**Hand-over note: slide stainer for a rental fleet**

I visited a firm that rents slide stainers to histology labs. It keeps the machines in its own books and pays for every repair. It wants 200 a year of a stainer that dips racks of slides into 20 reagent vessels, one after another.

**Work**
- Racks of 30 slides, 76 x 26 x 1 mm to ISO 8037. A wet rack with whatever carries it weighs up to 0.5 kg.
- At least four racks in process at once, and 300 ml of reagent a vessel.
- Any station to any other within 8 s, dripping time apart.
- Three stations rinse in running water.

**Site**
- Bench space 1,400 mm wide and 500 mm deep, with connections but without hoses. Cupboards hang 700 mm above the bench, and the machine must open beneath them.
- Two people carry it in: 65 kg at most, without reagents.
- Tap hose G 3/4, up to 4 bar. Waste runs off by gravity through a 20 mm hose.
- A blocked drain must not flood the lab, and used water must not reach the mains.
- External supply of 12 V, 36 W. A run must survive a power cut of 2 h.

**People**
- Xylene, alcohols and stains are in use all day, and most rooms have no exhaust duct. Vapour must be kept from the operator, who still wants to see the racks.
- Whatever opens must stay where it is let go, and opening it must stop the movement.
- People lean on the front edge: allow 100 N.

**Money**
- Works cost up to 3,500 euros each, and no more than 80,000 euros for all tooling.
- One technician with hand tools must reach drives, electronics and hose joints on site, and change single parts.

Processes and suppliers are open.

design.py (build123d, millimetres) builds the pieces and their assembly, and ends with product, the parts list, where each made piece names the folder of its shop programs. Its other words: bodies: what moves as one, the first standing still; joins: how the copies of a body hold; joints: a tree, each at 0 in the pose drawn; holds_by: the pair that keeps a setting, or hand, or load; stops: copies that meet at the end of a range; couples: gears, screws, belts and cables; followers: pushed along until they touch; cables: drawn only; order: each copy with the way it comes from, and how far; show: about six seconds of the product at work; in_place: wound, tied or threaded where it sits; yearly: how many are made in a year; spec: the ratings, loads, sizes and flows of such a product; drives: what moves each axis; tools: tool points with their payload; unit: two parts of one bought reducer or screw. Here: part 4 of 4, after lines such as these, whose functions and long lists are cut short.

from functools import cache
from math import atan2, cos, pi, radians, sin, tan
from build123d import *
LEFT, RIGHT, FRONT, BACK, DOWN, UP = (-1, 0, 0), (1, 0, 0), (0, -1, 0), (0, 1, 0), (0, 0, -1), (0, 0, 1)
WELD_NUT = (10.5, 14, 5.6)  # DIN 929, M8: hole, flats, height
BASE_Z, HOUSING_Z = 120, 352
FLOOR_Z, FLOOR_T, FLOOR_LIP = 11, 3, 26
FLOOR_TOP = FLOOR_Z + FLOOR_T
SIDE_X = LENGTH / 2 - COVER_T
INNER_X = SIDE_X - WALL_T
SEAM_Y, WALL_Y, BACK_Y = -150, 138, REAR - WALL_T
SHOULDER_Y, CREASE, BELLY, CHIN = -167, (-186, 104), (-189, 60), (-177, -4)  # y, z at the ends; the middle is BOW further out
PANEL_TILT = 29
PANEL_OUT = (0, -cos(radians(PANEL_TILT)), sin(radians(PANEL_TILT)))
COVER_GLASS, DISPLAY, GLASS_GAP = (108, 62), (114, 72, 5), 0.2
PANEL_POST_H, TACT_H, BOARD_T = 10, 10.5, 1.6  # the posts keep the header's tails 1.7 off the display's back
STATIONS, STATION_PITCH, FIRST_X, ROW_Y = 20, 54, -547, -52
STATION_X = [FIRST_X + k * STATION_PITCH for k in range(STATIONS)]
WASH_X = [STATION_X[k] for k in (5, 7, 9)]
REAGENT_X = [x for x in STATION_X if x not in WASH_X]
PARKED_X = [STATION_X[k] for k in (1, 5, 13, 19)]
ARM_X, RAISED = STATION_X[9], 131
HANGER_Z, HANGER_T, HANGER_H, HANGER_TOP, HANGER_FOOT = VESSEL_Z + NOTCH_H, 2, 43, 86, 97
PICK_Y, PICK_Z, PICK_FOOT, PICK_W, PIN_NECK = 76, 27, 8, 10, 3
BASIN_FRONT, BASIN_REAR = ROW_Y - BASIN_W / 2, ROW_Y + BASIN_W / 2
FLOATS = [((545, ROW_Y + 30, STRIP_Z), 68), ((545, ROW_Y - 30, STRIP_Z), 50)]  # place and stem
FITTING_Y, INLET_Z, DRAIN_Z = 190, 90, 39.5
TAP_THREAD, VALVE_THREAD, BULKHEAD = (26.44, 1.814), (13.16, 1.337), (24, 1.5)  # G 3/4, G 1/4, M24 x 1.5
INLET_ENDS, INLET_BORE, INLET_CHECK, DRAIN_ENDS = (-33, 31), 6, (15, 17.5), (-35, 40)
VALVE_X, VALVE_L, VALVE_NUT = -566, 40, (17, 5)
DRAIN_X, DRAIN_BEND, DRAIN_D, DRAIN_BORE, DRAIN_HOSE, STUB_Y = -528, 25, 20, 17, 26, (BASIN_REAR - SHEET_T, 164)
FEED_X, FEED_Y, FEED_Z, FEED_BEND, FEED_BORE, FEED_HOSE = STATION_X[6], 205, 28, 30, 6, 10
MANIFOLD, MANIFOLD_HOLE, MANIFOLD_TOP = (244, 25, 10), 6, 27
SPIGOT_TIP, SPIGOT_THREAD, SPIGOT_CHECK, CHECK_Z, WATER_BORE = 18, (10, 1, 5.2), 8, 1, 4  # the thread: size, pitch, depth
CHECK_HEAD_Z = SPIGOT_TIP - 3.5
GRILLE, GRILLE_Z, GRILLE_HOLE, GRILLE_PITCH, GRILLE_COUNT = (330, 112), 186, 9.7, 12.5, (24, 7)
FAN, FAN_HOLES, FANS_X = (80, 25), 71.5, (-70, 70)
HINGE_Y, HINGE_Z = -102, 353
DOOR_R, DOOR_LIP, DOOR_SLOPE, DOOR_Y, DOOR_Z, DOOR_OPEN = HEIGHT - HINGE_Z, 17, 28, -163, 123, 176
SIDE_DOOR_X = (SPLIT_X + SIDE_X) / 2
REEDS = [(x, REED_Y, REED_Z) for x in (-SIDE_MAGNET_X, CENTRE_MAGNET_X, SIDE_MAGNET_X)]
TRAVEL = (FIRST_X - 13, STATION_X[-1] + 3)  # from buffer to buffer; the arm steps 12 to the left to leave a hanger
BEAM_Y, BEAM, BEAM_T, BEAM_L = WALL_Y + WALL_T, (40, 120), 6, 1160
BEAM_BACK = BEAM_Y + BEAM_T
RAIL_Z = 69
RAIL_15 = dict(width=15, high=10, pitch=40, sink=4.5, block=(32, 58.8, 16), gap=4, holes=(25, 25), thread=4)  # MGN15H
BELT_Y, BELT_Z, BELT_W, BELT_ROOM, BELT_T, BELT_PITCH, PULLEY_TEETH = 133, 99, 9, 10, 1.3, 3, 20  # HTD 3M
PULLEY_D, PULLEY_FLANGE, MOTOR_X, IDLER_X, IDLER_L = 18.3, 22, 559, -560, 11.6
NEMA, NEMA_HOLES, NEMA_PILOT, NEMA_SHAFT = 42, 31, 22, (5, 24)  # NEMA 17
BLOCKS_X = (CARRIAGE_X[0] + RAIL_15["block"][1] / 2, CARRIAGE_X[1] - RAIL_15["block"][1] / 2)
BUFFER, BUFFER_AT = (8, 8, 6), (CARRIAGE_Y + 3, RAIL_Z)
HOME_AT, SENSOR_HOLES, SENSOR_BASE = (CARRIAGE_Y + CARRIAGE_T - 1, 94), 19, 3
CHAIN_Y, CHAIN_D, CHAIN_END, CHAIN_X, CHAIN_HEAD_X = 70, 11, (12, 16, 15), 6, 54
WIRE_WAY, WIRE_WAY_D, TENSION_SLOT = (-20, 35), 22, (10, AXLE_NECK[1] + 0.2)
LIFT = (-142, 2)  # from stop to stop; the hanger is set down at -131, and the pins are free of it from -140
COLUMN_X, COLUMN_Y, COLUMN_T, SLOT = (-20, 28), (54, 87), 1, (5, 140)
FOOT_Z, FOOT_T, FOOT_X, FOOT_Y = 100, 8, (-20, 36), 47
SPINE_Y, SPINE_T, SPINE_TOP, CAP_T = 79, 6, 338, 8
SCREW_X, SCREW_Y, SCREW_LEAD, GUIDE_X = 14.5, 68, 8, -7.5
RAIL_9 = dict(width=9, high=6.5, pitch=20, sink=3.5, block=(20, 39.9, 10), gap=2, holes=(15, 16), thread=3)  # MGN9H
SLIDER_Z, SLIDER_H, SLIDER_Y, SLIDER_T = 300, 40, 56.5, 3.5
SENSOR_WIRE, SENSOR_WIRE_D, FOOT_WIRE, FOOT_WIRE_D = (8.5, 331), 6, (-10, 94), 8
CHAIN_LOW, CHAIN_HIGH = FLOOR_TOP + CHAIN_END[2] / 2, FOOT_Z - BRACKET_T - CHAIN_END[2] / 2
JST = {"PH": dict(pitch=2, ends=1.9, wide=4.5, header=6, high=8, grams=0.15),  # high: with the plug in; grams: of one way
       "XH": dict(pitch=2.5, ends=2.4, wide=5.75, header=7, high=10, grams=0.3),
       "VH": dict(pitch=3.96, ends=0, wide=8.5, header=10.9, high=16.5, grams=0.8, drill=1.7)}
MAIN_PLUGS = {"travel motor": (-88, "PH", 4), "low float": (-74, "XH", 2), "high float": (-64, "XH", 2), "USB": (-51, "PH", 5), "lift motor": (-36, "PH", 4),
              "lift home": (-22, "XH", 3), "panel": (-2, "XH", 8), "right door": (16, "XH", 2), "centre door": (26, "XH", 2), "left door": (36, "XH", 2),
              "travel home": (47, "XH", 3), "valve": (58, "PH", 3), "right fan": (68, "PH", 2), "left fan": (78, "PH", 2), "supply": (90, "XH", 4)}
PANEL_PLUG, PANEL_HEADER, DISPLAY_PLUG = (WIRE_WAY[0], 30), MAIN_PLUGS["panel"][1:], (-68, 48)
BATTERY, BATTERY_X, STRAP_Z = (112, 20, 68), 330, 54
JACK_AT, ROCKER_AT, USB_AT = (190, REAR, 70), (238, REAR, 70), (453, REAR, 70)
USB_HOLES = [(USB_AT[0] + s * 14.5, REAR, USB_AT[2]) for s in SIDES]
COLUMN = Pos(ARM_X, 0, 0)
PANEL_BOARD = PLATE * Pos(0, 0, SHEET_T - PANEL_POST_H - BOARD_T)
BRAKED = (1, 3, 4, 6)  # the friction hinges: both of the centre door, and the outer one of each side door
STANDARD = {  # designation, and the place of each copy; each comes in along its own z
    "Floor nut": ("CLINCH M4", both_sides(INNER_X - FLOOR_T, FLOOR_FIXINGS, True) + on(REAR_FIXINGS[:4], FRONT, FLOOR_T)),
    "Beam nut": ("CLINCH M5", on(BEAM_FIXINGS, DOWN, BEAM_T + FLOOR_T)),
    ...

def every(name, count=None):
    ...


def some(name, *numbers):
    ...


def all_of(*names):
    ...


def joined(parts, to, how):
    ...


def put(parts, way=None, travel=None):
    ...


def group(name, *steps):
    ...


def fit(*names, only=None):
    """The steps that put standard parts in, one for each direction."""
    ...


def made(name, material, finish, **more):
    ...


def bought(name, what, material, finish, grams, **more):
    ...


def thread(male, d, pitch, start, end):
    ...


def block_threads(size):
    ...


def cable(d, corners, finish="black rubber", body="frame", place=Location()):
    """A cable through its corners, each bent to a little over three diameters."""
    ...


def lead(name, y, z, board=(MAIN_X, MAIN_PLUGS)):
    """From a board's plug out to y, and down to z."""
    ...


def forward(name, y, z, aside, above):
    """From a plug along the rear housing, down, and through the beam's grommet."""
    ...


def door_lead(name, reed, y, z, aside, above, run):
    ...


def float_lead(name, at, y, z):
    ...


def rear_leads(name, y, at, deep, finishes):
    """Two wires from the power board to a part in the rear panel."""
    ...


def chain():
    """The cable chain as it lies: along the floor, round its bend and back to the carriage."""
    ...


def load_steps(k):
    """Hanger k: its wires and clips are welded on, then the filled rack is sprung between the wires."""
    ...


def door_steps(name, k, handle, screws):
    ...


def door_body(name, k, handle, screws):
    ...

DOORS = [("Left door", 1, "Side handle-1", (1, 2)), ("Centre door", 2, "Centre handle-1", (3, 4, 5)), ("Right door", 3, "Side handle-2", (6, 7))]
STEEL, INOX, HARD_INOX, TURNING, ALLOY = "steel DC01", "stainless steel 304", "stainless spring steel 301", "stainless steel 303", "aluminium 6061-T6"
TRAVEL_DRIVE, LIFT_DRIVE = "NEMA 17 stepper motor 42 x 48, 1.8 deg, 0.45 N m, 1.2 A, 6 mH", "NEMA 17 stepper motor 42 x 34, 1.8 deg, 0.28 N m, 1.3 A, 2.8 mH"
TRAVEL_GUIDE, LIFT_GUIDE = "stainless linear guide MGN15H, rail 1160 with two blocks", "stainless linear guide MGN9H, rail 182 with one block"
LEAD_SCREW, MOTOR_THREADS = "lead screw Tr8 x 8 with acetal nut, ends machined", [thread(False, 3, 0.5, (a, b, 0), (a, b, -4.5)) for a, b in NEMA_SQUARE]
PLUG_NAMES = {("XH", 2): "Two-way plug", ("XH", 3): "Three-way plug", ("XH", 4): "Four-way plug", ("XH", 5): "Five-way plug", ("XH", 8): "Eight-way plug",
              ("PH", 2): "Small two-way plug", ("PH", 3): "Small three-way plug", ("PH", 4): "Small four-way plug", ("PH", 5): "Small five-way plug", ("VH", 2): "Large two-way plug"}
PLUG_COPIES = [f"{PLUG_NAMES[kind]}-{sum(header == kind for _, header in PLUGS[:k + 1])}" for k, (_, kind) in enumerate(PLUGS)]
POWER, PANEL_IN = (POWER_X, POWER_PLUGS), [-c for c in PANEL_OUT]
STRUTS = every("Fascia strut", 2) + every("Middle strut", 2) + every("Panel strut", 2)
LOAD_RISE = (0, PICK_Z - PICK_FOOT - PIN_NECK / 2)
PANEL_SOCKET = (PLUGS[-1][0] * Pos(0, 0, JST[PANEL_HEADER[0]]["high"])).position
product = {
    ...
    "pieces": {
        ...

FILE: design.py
        **made("Carriage", ALLOY, "aluminium"), **made("Belt shelf", INOX, "stainless steel"), **made("Belt clamp", ALLOY, "aluminium"),
        **made("Chain bracket", INOX, "stainless steel"), **made("Column foot", ALLOY, "aluminium"), **made("Spine", ALLOY, "aluminium"),
        **made("Column cap", ALLOY, "aluminium"), **made("Column cover", INOX, "stainless steel"), **made("Slider", ALLOY, "aluminium"),
        **made("Arm", HARD_INOX, "stainless steel"), **made("Arm pin", TURNING, "stainless steel"),
        **{name: {"bought": designation, **({} if designation.startswith(("MAGNET", "ORING", "NYLON")) else {"finish": "stainless steel"})} for name, (designation, _) in STANDARD.items()},
        "Spigot ring": {"bought": STANDARD["Spigot ring"][0], "material": "rubber FKM"},
        **{name: {"bought": STANDARD[name][0], "material": "hardened stainless steel A286", "finish": "stainless steel"} for name in ("Deck nut", "Pull stud")},  # the kind made for stainless sheet
        **bought("Friction washer", "cork-rubber friction washer 20 x 10.2 x 1.6", "cork", "#4a3a2a rubber", 0.3),
        **bought("Hinge spring", "three stainless disc springs 12 x 4.2 x 0.5, DIN 2093, in series: free length 2.7, 230 N at 2.1", HARD_INOX, "stainless steel", 1.2),
        **bought("Tension spacer", "spacer 12 x 5.3 x 10", "stainless steel", "stainless steel", 7),
        **bought("Foot nut", "hexagon weld nut M8, DIN 929", "steel", "steel", 6, threads=[thread(False, 8, 1.25, (0, 0, WELD_NUT[2]), (0, 0, -0.9))]),
        **bought("Foot", "levelling foot M8 x 13, rubber pad 36", "steel", "black plastic", 25, threads=[thread(True, 8, 1.25, (0, 0, FLOOR_Z), (0, 0, 24))]),
        **bought("Travel motor", TRAVEL_DRIVE, "steel", "black paint", 280, threads=MOTOR_THREADS), **bought("Travel rotor", TRAVEL_DRIVE, "steel", "steel", 90),
        **bought("Lift motor", LIFT_DRIVE, "steel", "black paint", 170, threads=MOTOR_THREADS), **bought("Lift rotor", LIFT_DRIVE, "steel", "steel", 55),
        **bought("Travel rail", TRAVEL_GUIDE, "stainless steel", "stainless steel", 1230),
        **bought("Travel block", TRAVEL_GUIDE, "stainless steel", "stainless steel", 92, threads=block_threads(RAIL_15)),
        **bought("Lift rail", LIFT_GUIDE, "stainless steel", "stainless steel", 70),
        **bought("Lift block", LIFT_GUIDE, "stainless steel", "stainless steel", 26, threads=block_threads(RAIL_9)),
        **bought("Lift screw", LEAD_SCREW, "stainless steel", "stainless steel", 68, threads=[thread(True, 5, 0.8, (0, 0, SPINE_TOP + CAP_T), (0, 0, SPINE_TOP + CAP_T + 7))]),
        **bought("Lift nut", LEAD_SCREW, "acetal (POM)", "black plastic", 2),
        **bought("Coupling", "beam coupling 19 x 25, bores 5 and 5, with clamp hubs", "aluminium", "aluminium", 16),
        **bought("Pulley", "timing pulley HTD 3M, 20 teeth, bore 5", "aluminium", "aluminium", 10, threads=[thread(False, 3, 0.5, (7, 0, 9), (2.5, 0, 9))]),
        **bought("Belt", "endless timing belt HTD 3M x 9, polyurethane with steel cords, 2298 long", "TPU", "black rubber", 45),
        "Idler inner ring": {"bought": "BEARING 695"}, "Idler outer ring": {"bought": "BEARING 695"},
        "Thrust inner ring": {"bought": "BEARING 625"}, "Thrust outer ring": {"bought": "BEARING 625"},
        **bought("Buffer", "rubber buffer 8 x 8, 70 Shore, with stud M3 x 6", "rubber NBR", "black rubber", 1, threads=[thread(True, 3, 0.5, (0, 0, 0), (0, 0, -BUFFER[2]))]),
        **bought("Stop sleeve", "nylon spacer 8 x 4.2 x 6", "PA6", "white plastic", 0.3),
        **bought("Light barrier", "slotted light barrier 5 V, open collector", "PC", "black plastic", 2),
        **bought("Chain end", "end bracket of a cable chain 10 x 10, radius 28", "PA6-GF30", "black plastic", 3),
        **bought("Grommet", "cable grommet 17 for a 22 hole", "rubber EPDM", "black rubber", 2),
        **bought("Foot grommet", "cable grommet 4 for an 8 hole", "rubber EPDM", "black rubber", 0.5),
        **bought("Spine grommet", "push-in cable grommet 3 for a 6 hole", "rubber EPDM", "black rubber", 0.2),
        **bought("Valve", "solenoid valve G1/4, normally closed, 12 V 5 W, 10 bar, with strainer and 2 l/min flow limiter", "brass", "brass", 220,
                 threads=[thread(False, *VALVE_THREAD, (0, 0, 0), (0, 0, 12))]),
        **bought("Valve nut", "sealing lock nut G1/4, 17 across flats, with PTFE ring", "brass", "brass", 5, threads=[thread(False, *VALVE_THREAD, (0, 0, 0), (0, 0, VALVE_NUT[1]))]),
        **bought("Inlet check valve", "push-in check valve cartridge 15, EN 13959", "acetal (POM)", "white plastic", 2),
        **bought("Inlet circlip", "stainless circlip DIN 472 15 x 1", HARD_INOX, "stainless steel", 0.5, flexible=True),
        **bought("Spigot check valve", "screw-in check valve cartridge M10 x 1, with hexagon socket and FKM seals", "stainless steel", "stainless steel", 4,
                 threads=[thread(True, *SPIGOT_THREAD[:2], (0, 0, SPIGOT_TIP), (0, 0, CHECK_HEAD_Z))]),
        **bought("Feed hose", "water hose 6 x 10", "rubber EPDM", "black rubber", 36, tube=FEED_HOSE),
        **bought("Drain hose", "moulded elbow hose 20 x 26, 90 deg, radius 25", "rubber FKM", "black rubber", 30, tube=DRAIN_HOSE),
        **bought("Feed clip", "hose clip 10", "stainless steel", "stainless steel", 1),
        **bought("Drain clip", "hose clip 26", "stainless steel", "stainless steel", 3, flexible=True),
        **bought("Low float", "float switch M8, stem 68", "PP", "white plastic", 12, threads=[thread(True, 8, 1.25, (0, 0, 0), (0, 0, 9))]),
        **bought("High float", "float switch M8, stem 50", "PP", "white plastic", 10, threads=[thread(True, 8, 1.25, (0, 0, 0), (0, 0, 9))]),
        **bought("Filter", "activated charcoal filter cassette 312 x 82 x 32, with pull tab", "charcoal", "#0c0e10 plastic", 420),
        **bought("Filter seal", "self-adhesive foam tape 4.5 x 15, soft", "foam", "black rubber", 3),
        **bought("Grille magnet", "neodymium bar magnet 40 x 5 x 2, 20 N pull", "neodymium", "nickel", 3),
        **bought("Fan", "fan 80 x 25, 12 V 1.2 W", "PBT-GF30", "black plastic", 75),
        **bought("Display", "colour TFT display module 4.3 inch with cover glass, 5 V 1 W, serial", "glass", "#5c7fb8 plastic", 85),
        **bought("Key switch", "tact switch 6 x 6 x 10.5", "PA6", "black plastic", 0.3),
        **bought("Door switch", "reed switch, 10 to 15 AT, in a flat self-adhesive case 16 x 7", "ABS", "white plastic", 2),
        **bought("Door relay", "board relay 12 V, coil 0.2 W, one make contact 5 A, 20.5 x 7.2 x 15.3", "PBT-GF30", "black plastic", 4),
        **bought("Battery", "lithium-ion battery pack 7.2 V 10.5 Ah with protection and thermistor", "plastic", "#2050b0 plastic", 300),
        **{name: {"bought": f"JST {series} header with plug, {ways} ways", "material": "PA6", "finish": "white plastic", "grams": JST[series]["grams"] * ways}
           for (series, ways), name in PLUG_NAMES.items()},
        "Supply socket": {"bought": "JACK 5.5x2.1"}, "Power switch": {"bought": "SWITCH rocker"},
        **bought("USB socket", "USB type B panel socket with lead", "PVC", "black plastic", 12,
                 threads=[thread(False, 3, 0.5, (x - USB_AT[0], 0, 0), (x - USB_AT[0], 0, -7)) for x, _, _ in USB_HOLES]),
        **bought("Slides", "30 microscope slides 76 x 26 x 1", "glass", "#e8ecf2 plastic", 148, prop=True),
    },
    "bodies": {
        "frame": ["Floor-1"],
        "carriage": [*every("Travel block", 2), "Carriage-1", "Belt shelf-1", "Belt clamp-1", "Chain bracket-1", "Chain end-2", "Column foot-1", "Spine-1", "Column cap-1",
                     "Column cover-1", "Lift motor-1", "Lift rail-1", "Thrust outer ring-1", "Light barrier-2", *every("Stop sleeve", 2), "Foot grommet-1", "Spine grommet-1",
                     *all_of("Block screw", "Clamp screw", "Dowel", "Foot screw", "Lift motor screw", "Spine screw", "Guide screw", "Cap screw", "Top sensor screw",
                             "Keeper washer", "Keeper screw", "Stop screw", "Column screw", "Bracket screw", "Chain head screw")],
        "arm": ["Lift block-1", "Slider-1", "Lift nut-1", "Arm-1", *every("Arm pin", 2), *all_of("Slider screw", "Nut screw", "Arm screw", "Pin nut")],
        "load": ["Hanger-5", "Rack-5", "Slides-5", *some("Hanger wire", 9, 10), *some("Wire clip", 17, 18, 19, 20)],
        "travel rotor": ["Travel rotor-1", "Pulley-1", "Pulley screw-1"],
        "idler": ["Idler wheel-1", *every("Idler outer ring", 2)],
        "lift rotor": ["Lift rotor-1", "Coupling-1", "Lift screw-1", "Thrust inner ring-1", "Thrust nut-1"],
        **{spec[0].lower(): door_body(*spec) for spec in DOORS},
    },
    "joins": [
        *joined(every("Foot nut", 4), "Floor-1", "weld"), *joined(all_of("Floor nut", "Beam nut", "Basin nut"), "Floor-1", "press"), *joined(every("Wall nut"), "Chamber wall-1", "press"),
        *joined(some("Hood nut", 1, 2) + some("Side nut", 1, 2, 3), "Left wall-1", "press"), *joined(some("Hood nut", 3, 4) + ["Side nut-4"], "Right wall-1", "press"),
        *[[f"Deck nut-{k}", f"Locating strip-{k}", "press"] for k in (1, 2)],
        ["Inlet circlip-1", "Inlet fitting-1", "snap"],
        *joined(every("Fan post"), "Plenum-1", "press"), *joined(every("Board post"), "Board tray-1", "press"), *joined(every("Panel post"), "Panel plate-1", "press"),
        *joined(some("Pull stud", 1, 2), "Grille pull-1", "press"), *joined(some("Pull stud", 3, 4), "Grille pull-2", "press"),
        *joined(every("Dowel"), "Carriage-1", "press"), *joined(every("Idler inner ring", 2), "Idler axle-1", "press"),
        *joined(every("Idler outer ring", 2), "Idler wheel-1", "press"), ["Thrust outer ring-1", "Column cap-1", "press"],
        *joined(["Lift rotor-1", "Lift screw-1"], "Coupling-1", "clamp"),
        # TIG seams on basin, manifold and hangers, spot welds on the plenum's flanges; the basin's own holes place spigots and strips
        *joined([*every("Basin end", 2), *every("Locating strip", 2), "Drain stub-1", *every("Spigot", 3)], "Basin-1", "weld"), ["Plenum-1", "Chamber wall-1", "weld"],
        *joined([*every("Manifold cap", 2), *every("Spigot", 3), "Feed pipe-1"], "Manifold-1", "weld"), ["Barb-1", "Feed pipe-1", "weld"],
        *[[f"Wire clip-{k + 1}", f"Hanger-{k // 4 + 1}", "weld"] for k in range(20)], *[[f"Hanger wire-{k + 1}", f"Hanger-{k // 2 + 1}", "weld"] for k in range(10)],
        *[[f"Hanger wire-{k + 1}", f"Rack-{k // 2 + 1}", "snap"] for k in range(10)], *[[f"Slides-{k}", f"Rack-{k}", "rests"] for k in range(1, 6)],
        *[[f"Hanger-{k}", f"Wash vessel-{WASH_X.index(x) + 1}" if x in WASH_X else f"Vessel-{REAGENT_X.index(x) + 1}", "rests"] for k, x in enumerate(PARKED_X, 1)],
        *[[vessel, strip, "rests"] for vessel in every("Vessel", len(REAGENT_X)) + every("Wash vessel", len(WASH_X)) for strip in every("Locating strip", 2)],
        ["Filter seal-1", "Filter-1", "glue"], ["Filter seal-1", "Plenum-1", "press"],
        *joined(every("Grille magnet", 4), "Chamber wall-1", "glue"), *joined(every("Grille magnet", 4), "Grille-1", "magnet"),
        # Solvent cement on the acrylic's routed edges, gap-filling methacrylate round the struts and on the panel strips, and transfer tape under overlay, display and door switches
        *joined([*STRUTS, *every("Panel strip", 2), *every("Door switch", 3)], "Fascia-1", "glue"),
        *joined(["Overlay-1", "Display-1"], "Panel plate-1", "glue"), ["Overlay-1", "Display-1", "glue"],
        *joined([*every("Hood end", 2), "Hood bar-1", "Hood sill-1"], "Hood top-1", "glue"), *joined(every("Hood block", 4), "Hood bar-1", "glue"),
        *[[f"{part}-{n}", f"Hood end-{k}", "glue"] for k in (1, 2) for part, n in (("Hood seat", k), ("Hood bar", 1))],
        *[[part, f"{name}-1", "glue"] for name, k, _, _ in DOORS for part in (*some("Door block", 2 * k - 1, 2 * k), f"Door magnet-{k}")],
        *joined(every("Key switch", 10) + PLUG_COPIES[-1:], "Panel board-1", "solder"), *joined([*PLUG_COPIES[:len(MAIN_PLUGS)], "Door relay-1"], "Main board-1", "solder"),
        *joined(PLUG_COPIES[len(MAIN_PLUGS):-1], "Power board-1", "solder"), ["Power switch-1", "Rear panel-1", "snap"], ["Grommet-1", "Beam-1", "snap"],
        ["Foot grommet-1", "Column foot-1", "snap"], ["Spine grommet-1", "Spine-1", "press"],
        *joined(["Valve-1", "Barb-1"], "Feed hose-1", "press"), *joined(every("Feed clip", 2), "Feed hose-1", "clamp"),
        *joined(["Drain stub-1", "Drain fitting-1"], "Drain hose-1", "press"), *joined(every("Drain clip", 2), "Drain hose-1", "clamp"),
    ],
    "joints": [
        {"name": "travel", "type": "slide", "on": "frame", "moves": "carriage", "at": [ARM_X + sum(BLOCKS_X) / 2, BEAM_Y - RAIL_15["high"] / 2, RAIL_Z], "axis": RIGHT, "range": [x - ARM_X for x in TRAVEL]},
        {"name": "lift", "type": "slide", "on": "carriage", "moves": "arm", "at": [ARM_X + GUIDE_X, SPINE_Y - RAIL_9["high"] / 2, SLIDER_Z], "axis": UP, "range": LIFT},
        {"name": "load", "type": "slide", "on": "arm", "moves": "load", "at": [ARM_X, ROW_Y, HANGER_Z + RAISED + PICK_Z], "axis": UP, "range": LOAD_RISE},
        {"name": "travel rotor", "type": "hinge", "on": "frame", "moves": "travel rotor", "at": [MOTOR_X, BEAM_BACK, BELT_Z], "axis": FRONT},
        {"name": "idler", "type": "hinge", "on": "frame", "moves": "idler", "at": [IDLER_X, BELT_Y, BELT_Z], "axis": FRONT},
        {"name": "lift rotor", "type": "hinge", "on": "carriage", "moves": "lift rotor", "at": [ARM_X + SCREW_X, SCREW_Y, FOOT_Z], "axis": UP},
        *[{"name": name, "type": "hinge", "on": "frame", "moves": name, "at": [x, HINGE_Y, HINGE_Z], "axis": LEFT, "range": span,
           "holds_by": [f"Friction washer-{k}", f"Door block-{BRAKED[k - 1]}"]}
          for name, x, span, k in (("left door", -SIDE_DOOR_X, [0, DOOR_OPEN], 1), ("centre door", 0, [-DOOR_OPEN, 0], 2), ("right door", SIDE_DOOR_X, [0, DOOR_OPEN], 4))],
    ],
    "stops": [
        *[{"joint": "travel", "at": x - ARM_X, "between": ["Carriage-1", f"Buffer-{k}"]} for k, x in enumerate(TRAVEL, 1)],
        *[{"joint": "lift", "at": z, "between": ["Lift block-1", f"Stop sleeve-{k}"]} for k, z in enumerate(LIFT, 1)],
        *[{"joint": "load", "at": z, "between": ["Hanger-5", "Arm pin-1"]} for z in LOAD_RISE],
        *[{"joint": name.lower(), "at": angle - DOOR_OPEN * (k == 2), "between": [f"{name}-1", stop]} for name, k, _, _ in DOORS for angle, stop in ((0, "Basin-1"), (DOOR_OPEN, "Hood top-1"))],
    ],
    "couples": [
        {"follows": "travel rotor", "drive": "travel", "ratio": 360 / (PULLEY_TEETH * BELT_PITCH), "between": ["Pulley-1", "Belt clamp-1"], "belt": "Belt-1"},
        {"follows": "idler", "drive": "travel rotor", "between": ["Idler wheel-1", "Pulley-1"], "belt": "Belt-1"},
        {"follows": "lift rotor", "drive": "lift", "ratio": -360 / SCREW_LEAD, "between": ["Lift screw-1", "Lift nut-1"], "unit": True},
    ],
    "followers": [{"joint": "load", "between": ["Hanger-5", "Wash vessel-3"], "toward": -1}],
    # Rated: at full speed on a low battery. Peak: at rest, microstepped at 1.2 A. Efficiency: belt 0.9, screw 0.45.
    # The travel ramps at 1 m/s2, half of what would lift a full rack's hanger off the pins' discs.
    # Without current the lift motor's detent (0.012 N m) holds the loaded arm (0.004 N m).
    "drives": [
        {"joint": "travel", "by": ["Travel motor-1", "Travel rotor-1"], "rated": 18, "peak": 30, "speed": 300, "brake": False},
        {"joint": "lift", "by": ["Lift motor-1", "Lift rotor-1"], "rated": 30, "peak": 60, "speed": 100, "brake": False},
    ],
    "tools": [{"on": "Arm-1", "at": [ARM_X, ROW_Y, HANGER_Z + RAISED + PICK_Z], "payload_kg": 0.5}],
    # Rails: 12 V, 3 A from the external supply, behind a 4 A fuse and a suppressor; 7.2 V from the battery, behind a 6.3 A fuse and stepped up to 10.9 V, 2.5 A.
    #   Two diodes join them, so that the battery gives nothing while the supply is there; the power switch then feeds the main board and so cuts both drives.
    #   The power board's charge controller gives the battery 1.2 A up to 8.4 V, and ends the charge. 5 V, 1 A from the main board's regulator.
    # Travel motor and lift motor (1.2 A a phase): one A4988 driver each on the main board; the lift motor's cable runs in the chain.
    # Valve (0.42 A) and two fans (0.1 A each): low-side MOSFETs with flywheel diodes, a two-core lead each.
    # Two light barriers (three cores, the lift's in the chain) and two floats (two cores): pulled-up inputs of the controller.
    # Three door switches (two cores) in series with the door relay's coil and its flywheel diode; the relay's contact feeds both motor drivers, and the controller only reads it.
    # Panel board with ten keys and the display: eight cores with 5 V, I2C and the serial line. USB: four cores and their shield to the rear socket.
    "cables": [
        cable(4, lead("travel motor", 186, 138) + [(MOTOR_X, 186, 138), (MOTOR_X, 186, BELT_Z + NEMA / 2)]),
        float_lead("low float", FLOATS[0][0], 200, 108), float_lead("high float", FLOATS[1][0], 205, 104),
        cable(4, lead("USB", 183, USB_AT[2]) + [(USB_AT[0], BACK_Y - 19, USB_AT[2])]),
        cable(4, forward("lift motor", 208, 100, 5, 0) + [(WIRE_WAY[0] + 5, CHAIN_Y + 2, CHAIN_LOW), (CHAIN_X, CHAIN_Y + 2, CHAIN_LOW)]),
        cable(2.5, forward("lift home", 203, 100, 3, 5) + [(WIRE_WAY[0] + 3, CHAIN_Y - 2.5, CHAIN_LOW), (CHAIN_X, CHAIN_Y - 2.5, CHAIN_LOW)]),
        chain(),
        cable(4, [(CHAIN_HEAD_X, CHAIN_Y - 2, CHAIN_HIGH), (SCREW_X + NEMA / 2, CHAIN_Y - 2, CHAIN_HIGH)], body="carriage", place=COLUMN),
        cable(2.5, [(CHAIN_HEAD_X, CHAIN_Y + 2.5, CHAIN_HIGH), (39, CHAIN_Y + 2.5, CHAIN_HIGH), (39, FOOT_WIRE[1], CHAIN_HIGH), (*FOOT_WIRE, CHAIN_HIGH), (*FOOT_WIRE, 135),
                    (0, COLUMN_Y[1], 175), (SENSOR_WIRE[0], COLUMN_Y[1], 290), (SENSOR_WIRE[0], 95, 314), (SENSOR_WIRE[0], 95, SENSOR_WIRE[1]),
                    (SENSOR_WIRE[0], SPINE_Y, SENSOR_WIRE[1])], body="carriage", place=COLUMN),
        cable(5, forward("panel", 197, 106, 0, -4) + [(WIRE_WAY[0], 90, 22), (WIRE_WAY[0], PANEL_SOCKET.Y + (PANEL_SOCKET.Z - 22) / tan(radians(PANEL_TILT)), 22), PANEL_SOCKET], "grey rubber"),
        cable(1.5, [(DISPLAY_PLUG[0] + 3, DISPLAY_PLUG[1], BOARD_T + 1.5), (-DISPLAY[0] / 2, DISPLAY_PLUG[1], BOARD_T + 2.5)], "white rubber", place=PANEL_BOARD),
        door_lead("right door", REEDS[2], 191, 106, -2, 5, -100), door_lead("centre door", REEDS[1], 187, 106, -5.5, 2, -110), door_lead("left door", REEDS[0], 183, 106, -6, -2, -90),
        cable(2.5, lead("travel home", 179, 114) + [(-300, 179, 114), (-380, 167, HOME_AT[1]), (1.5 - INNER_X, 167, HOME_AT[1]), (1.5 - INNER_X, HOME_AT[0] + 13, HOME_AT[1])]),
        cable(3, lead("valve", FITTING_Y, 122) + [(VALVE_X + VALVE_L - 5, FITTING_Y, 122)]),
        *[cable(2.5, lead(name, y, 130) + [(x, y, 130), (x, y, GRILLE_Z - FAN[0] / 2)]) for name, x, y in (("left fan", FANS_X[0], 204), ("right fan", FANS_X[1], 198))],
        cable(4, lead("supply", 184, 0)[:2] + lead("supply", 184, 0, POWER)[1::-1], "red rubber"),
        cable(4, lead("battery", 186, 138, POWER) + [(BATTERY_X - 30, 186, 138), (BATTERY_X - 30, 160, 116), (BATTERY_X - 30, 160, FLOOR_TOP + BEAM_T + BATTERY[2])], "red rubber"),
        *rear_leads("switch", 179, ROCKER_AT, 17, ("red rubber", "red rubber")), *rear_leads("inlet", 185, JACK_AT, 13, ("red rubber", "black rubber")),
    ],
    # Screws and nuts on carriage, column, pulley and idler are set with thread locker; on the acrylic, which it would craze, the nuts have nylon inserts.
    # The valve's thread is sealed with anaerobic sealant, and the hinge nuts are set until the springs stand at their fitted length.
    # The panel plate and the heads of its screws are seated in PFPE grease, which xylene doesn't dissolve; it keeps splashes out and lets the plate come off again.
    # The valve has no room to turn: it is held, and the inlet fitting, its nut slack and its flats drawn out of the wall, is screwed into it from outside; both nuts are tightened last.
    # The idler is pressed on by its rear bearing's inner ring, with a sleeve through the web; a forked shim then backs the wheel while the front bearing is pressed in by both rings.
    # The jack screw stretches the belt to 20 N, 1.5 N for 14 mm at the middle of its upper run, before the tension nut is locked.
    "order": [
        put("Floor-1"), put(every("Foot nut", 4), UP, 10), *fit("Floor nut", "Beam nut", "Basin nut"), put(every("Foot", 4), DOWN, 30), put("Chain end-1", UP, 20), *fit("Chain foot screw"),

        group("beam", put("Beam-1"), put("Grommet-1", FRONT, 15), put("Travel rail-1", FRONT, 20), *fit("Rail screw"),
              put("Travel block-1", LEFT, 600), put("Travel block-2", RIGHT, 650),
              put(["Travel motor-1", "Travel rotor-1"], BACK, 30), *fit("Travel motor screw"), put("Pulley-1", FRONT, 25), *fit("Pulley screw"),
              put("Idler axle-1", FRONT, 30), put("Tension spacer-1", BACK, 25), put("Tension block-1", BACK, 15), *fit("Tension block screw"),
              group("idler", put("Idler wheel-1"), put(["Idler inner ring-1", "Idler outer ring-1"], BACK, 10)),
              put("@idler", FRONT, 20), put(["Idler inner ring-2", "Idler outer ring-2"], FRONT, 10), *fit("Idler washer", "Idler screw"),
              group("carriage", put("Carriage-1"), *fit("Dowel")), put("@carriage", FRONT, 20), *fit("Block screw"),
              put("Belt shelf-1", UP, 30), {"put": ["Belt-1"], "in_place": "wound"}, put("Belt clamp-1", FRONT, 30), *fit("Clamp screw", "Jack screw", "Tension washer", "Tension nut")),
        put("@beam", UP, 150), *fit("Beam screw"),
        group("column", put("Column foot-1"), put("Foot grommet-1", UP, 15), put(["Lift motor-1", "Lift rotor-1"], DOWN, 30), *fit("Lift motor screw"), put("Coupling-1", UP, 30),
              put("Chain bracket-1", DOWN, 40), *fit("Bracket screw"), put("Chain end-2", DOWN, 20), *fit("Chain head screw"),
              group("spine", put("Spine-1"), put("Spine grommet-1", BACK, 15), put("Lift rail-1", FRONT, 15), *fit("Guide screw"), put("Lift block-1", UP, 70),
                    put(every("Stop sleeve", 2), FRONT, 15), *fit("Stop screw"),
                    put("Slider-1", FRONT, 25), *fit("Slider screw"), put("Lift nut-1", UP, 25), *fit("Nut screw"), put("Arm-1", FRONT, 25), *fit("Arm screw")),
              put("@spine", UP, 40), *fit("Spine screw"), put("Lift screw-1", UP, 230),
              group("cap", put("Column cap-1"), put(["Thrust inner ring-1", "Thrust outer ring-1"], UP, 10), put("Light barrier-2", DOWN, 15),
                    *fit("Top sensor screw", "Keeper washer", "Keeper screw")),
              put("@cap", UP, 30), *fit("Cap screw", "Thrust nut"), put("Column cover-1", FRONT, 200), *fit("Column screw"), put(every("Arm pin", 2), RIGHT, 15), *fit("Pin nut")),
        put("@column", UP, 120), *fit("Foot screw"),
        group("left side", put("Left wall-1"), *fit("Hood nut", only=(1, 2)), *fit("Side nut", only=(1, 2, 3)), put("Buffer-1", RIGHT, 15), put("Light barrier-1", RIGHT, 15), *fit("Home sensor screw")),
        put("@left side", LEFT, 30),
        group("right side", put("Right wall-1"), *fit("Hood nut", only=(3, 4)), *fit("Side nut", only=[4]), put("Buffer-2", LEFT, 15)),
        put("@right side", RIGHT, 30), *fit("Floor screw"),
        group("chamber wall", put("Chamber wall-1"), put("Plenum-1", BACK, 100), *fit("Wall nut"), put(every("Fan post"), BACK, 15), put(every("Grille magnet", 4), FRONT, 10),
              put(every("Fan", 2), BACK, 40), *fit("Fan screw"),
              group("filter", put("Filter-1"), {"put": ["Filter seal-1"], "in_place": "wound"}), put("@filter", FRONT, 90)),
        put("@chamber wall", UP, 260), *fit("Wall screw"), put("Rail cover-1", UP, 260), *fit("Rail cover screw"),
        group("grille", put("Grille-1"), *[step for k in (1, 2) for step in (group(f"pull {k}", put(f"Grille pull-{k}"), put(some("Pull stud", 2 * k - 1, 2 * k), FRONT, 15)),
                                                                            put(f"@pull {k}", FRONT, 15))], *fit("Pull nut")),
        {"put": ["@grille"], "path": [[0, -12, 0], [0, 0, 240]]}, put("Left cover-1", LEFT, 20), put("Right cover-1", RIGHT, 20),
        {"put": some("Cover screw", 1, 2), "path": [[16, 0, 0], [0, 0, 300]]}, {"put": some("Cover screw", 5, 6), "path": [[-16, 0, 0], [0, 0, 300]]}, *fit("Cover screw", only=(3, 4, 7, 8)),
        put(["Inlet fitting-1", "Drain fitting-1"], LEFT, 50), {"put": every("Fitting nut"), "path": [[40, 0, 0], [0, 0, 30], [0, 80, 0]]},
        put("Inlet check valve-1", LEFT, 25), put("Inlet circlip-1", LEFT, 10), put("Valve nut-1", RIGHT, 20), put("Valve-1", RIGHT, 20),
        *[group(f"strip {k}", put(f"Locating strip-{k}"), *fit("Deck nut", only=[k])) for k in (1, 2)],
        group("basin", put("Basin-1"), put("Basin end-1", LEFT, 30), put("Basin end-2", RIGHT, 30), put("@strip 1", UP, 40), put("@strip 2", UP, 40), put("Drain stub-1", BACK, 30),
              group("manifold", put("Manifold-1"), put("Manifold cap-1", LEFT, 10), put("Manifold cap-2", RIGHT, 10), put("Feed pipe-1", BACK, 15), put("Barb-1", BACK, 15),
                    put(every("Spigot", 3), UP, 15)),
              put("@manifold", DOWN, 30), *fit("Spigot ring"), put(every("Spigot check valve", 3), UP, 25),
              group("deck", put("Blank deck-1"), put(["Low float-1", "High float-1"], DOWN, 20), *fit("Float nut")), put("@deck", UP, 90), *fit("Deck screw")),
        put("@basin", FRONT, 260), *fit("Basin screw"),
        {"put": ["Feed hose-1", "Drain hose-1"], "in_place": "threaded"}, {"put": every("Feed clip", 2) + every("Drain clip", 2), "in_place": "opened"},
        group("fascia", put("Fascia-1"), put(STRUTS, BACK, 80), put(every("Panel strip", 2), PANEL_IN, 30), put(every("Door switch", 3), DOWN, 15),
              group("panel", put("Panel plate-1"), put(every("Panel post"), PANEL_OUT, 15), put("Display-1", PANEL_IN, 15), put("Overlay-1", PANEL_OUT, 10),
                    group("panel board", put("Panel board-1"), put(every("Key switch", 10), PANEL_OUT, 10), put(PLUG_COPIES[-1], PANEL_IN, 15)),
                    put("@panel board", PANEL_IN, 15), *fit("Panel screw")),
              put("@panel", PANEL_OUT, 60), *fit("Plate screw")),
        put("@fascia", FRONT, 80), *fit("Strut screw"),
        group("boards", put("Board tray-1"), put(every("Board post"), FRONT, 15),
              group("main board", put("Main board-1"), put([*PLUG_COPIES[:len(MAIN_PLUGS)], "Door relay-1"], BACK, 15)), put("@main board", BACK, 20),
              group("power board", put("Power board-1"), put(PLUG_COPIES[len(MAIN_PLUGS):-1], BACK, 15)), put("@power board", BACK, 20), *fit("Board screw")),
        put("@boards", BACK, 80), *fit("Tray screw"), {"put": ["Battery-1"], "path": [[0, 0, 20], [0, 80, 0]]}, put("Battery strap-1", BACK, 80), *fit("Strap screw"),
        group("rear panel", put("Rear panel-1"), put(["Supply socket-1", "Power switch-1"], BACK, 25), *fit("Jack nut"), put("USB socket-1", FRONT, 20), *fit("USB screw")),
        put("@rear panel", BACK, 30), *fit("Rear screw"),
        put(every("Vessel", len(REAGENT_X)) + every("Wash vessel", len(WASH_X)), UP, 100),
        *[load_steps(k) for k in range(1, 6)], *[put(f"@load {k}", UP, 130) for k in range(1, 5)], {"put": ["@load 5"], "path": [[0, 0, 11], [40, 0, 0]]},
        group("hood", put("Hood top-1"), put("Hood end-1", DOWN, 20), put("Hood end-2", DOWN, 20), put(["Hood bar-1", "Hood sill-1"], DOWN, 30), put(every("Hood block", 4), FRONT, 30),
              put("Hood stiffener-1", DOWN, 40), *fit("Bar washer", "Bar screw"), put(every("Hood seat", 2), DOWN, 30),
              *[door_steps(*spec) for spec in DOORS], put("@left door", (0, -1, 0.5), 60), put("@right door", (0, -1, 0.5), 60), put("@centre door", UP, 60),
              *[{"put": some("Hinge spring", k), "path": [[x, 0, 0], [0, 0, z]]} for k, (x, z) in enumerate(((15, -250), (15, 250), (-15, 250), (-15, -250)), 1)],
              *fit("Hinge washer", "End hinge screw", "Middle hinge screw"),
              *[{"put": some("Hinge nut", *pair), "path": [[x, 0, 0], [0, 0, -250]]} for pair, x in (((1, 4), 15), ((2, 3), -15))]),
        put("@hood", UP, 260), put(some("Hood sleeve", 1, 2), LEFT, 15), put(some("Hood sleeve", 3, 4), RIGHT, 15), *fit("Hood screw"),
    ],
    "show": [
        {"move": {"lift": -RAISED}, "seconds": 1.4}, {"move": {"lift": 25 - RAISED}, "seconds": 0.3}, {"move": {"lift": -RAISED}, "seconds": 0.3},  # rinses and agitates
        {"move": {"lift": 0}, "seconds": 1.4}, {"move": {"travel": STATION_X[17] - ARM_X}, "seconds": 2.2},  # carries the rack to an unloading station
        {"move": {"lift": -RAISED, "centre door": -DOOR_OPEN, "right door": DOOR_OPEN}, "seconds": 1.4},
    ],
    "spec": {"size": [None, 440, None], "grams": 55000, "volts": 12, "watts": 36, "run_hours": 2, "mates": [["Inlet fitting-1", "G3/4"]],
             "loads": [{"on": "Arm pin-1", "newtons": 30, "way": RIGHT}, {"on": "Arm pin-1", "newtons": 60, "way": DOWN}, {"in": "Inlet fitting-1", "bar": 4},  # both drives stalled, and the tap
                       {"on": "Fascia-1", "newtons": 100, "way": DOWN, "at": [0, SHOULDER_Y, BASE_Z - 1]}],  # a hand that leans on the ledge
             "flows": [{"of": "water", "bar": 4, "in": [2 - SIDE_X - INLET_ENDS[1], FITTING_Y, INLET_Z], "out": [WASH_X[2], ROW_Y, MANIFOLD_TOP + SPIGOT_TIP - 2], "bore": 3},
                       {"of": "water", "bar": 0, "in": [DRAIN_X, BASIN_REAR + 2, DRAIN_Z], "out": [2 - SIDE_X - DRAIN_ENDS[1], FITTING_Y, DRAIN_Z], "bore": 16}]},
}
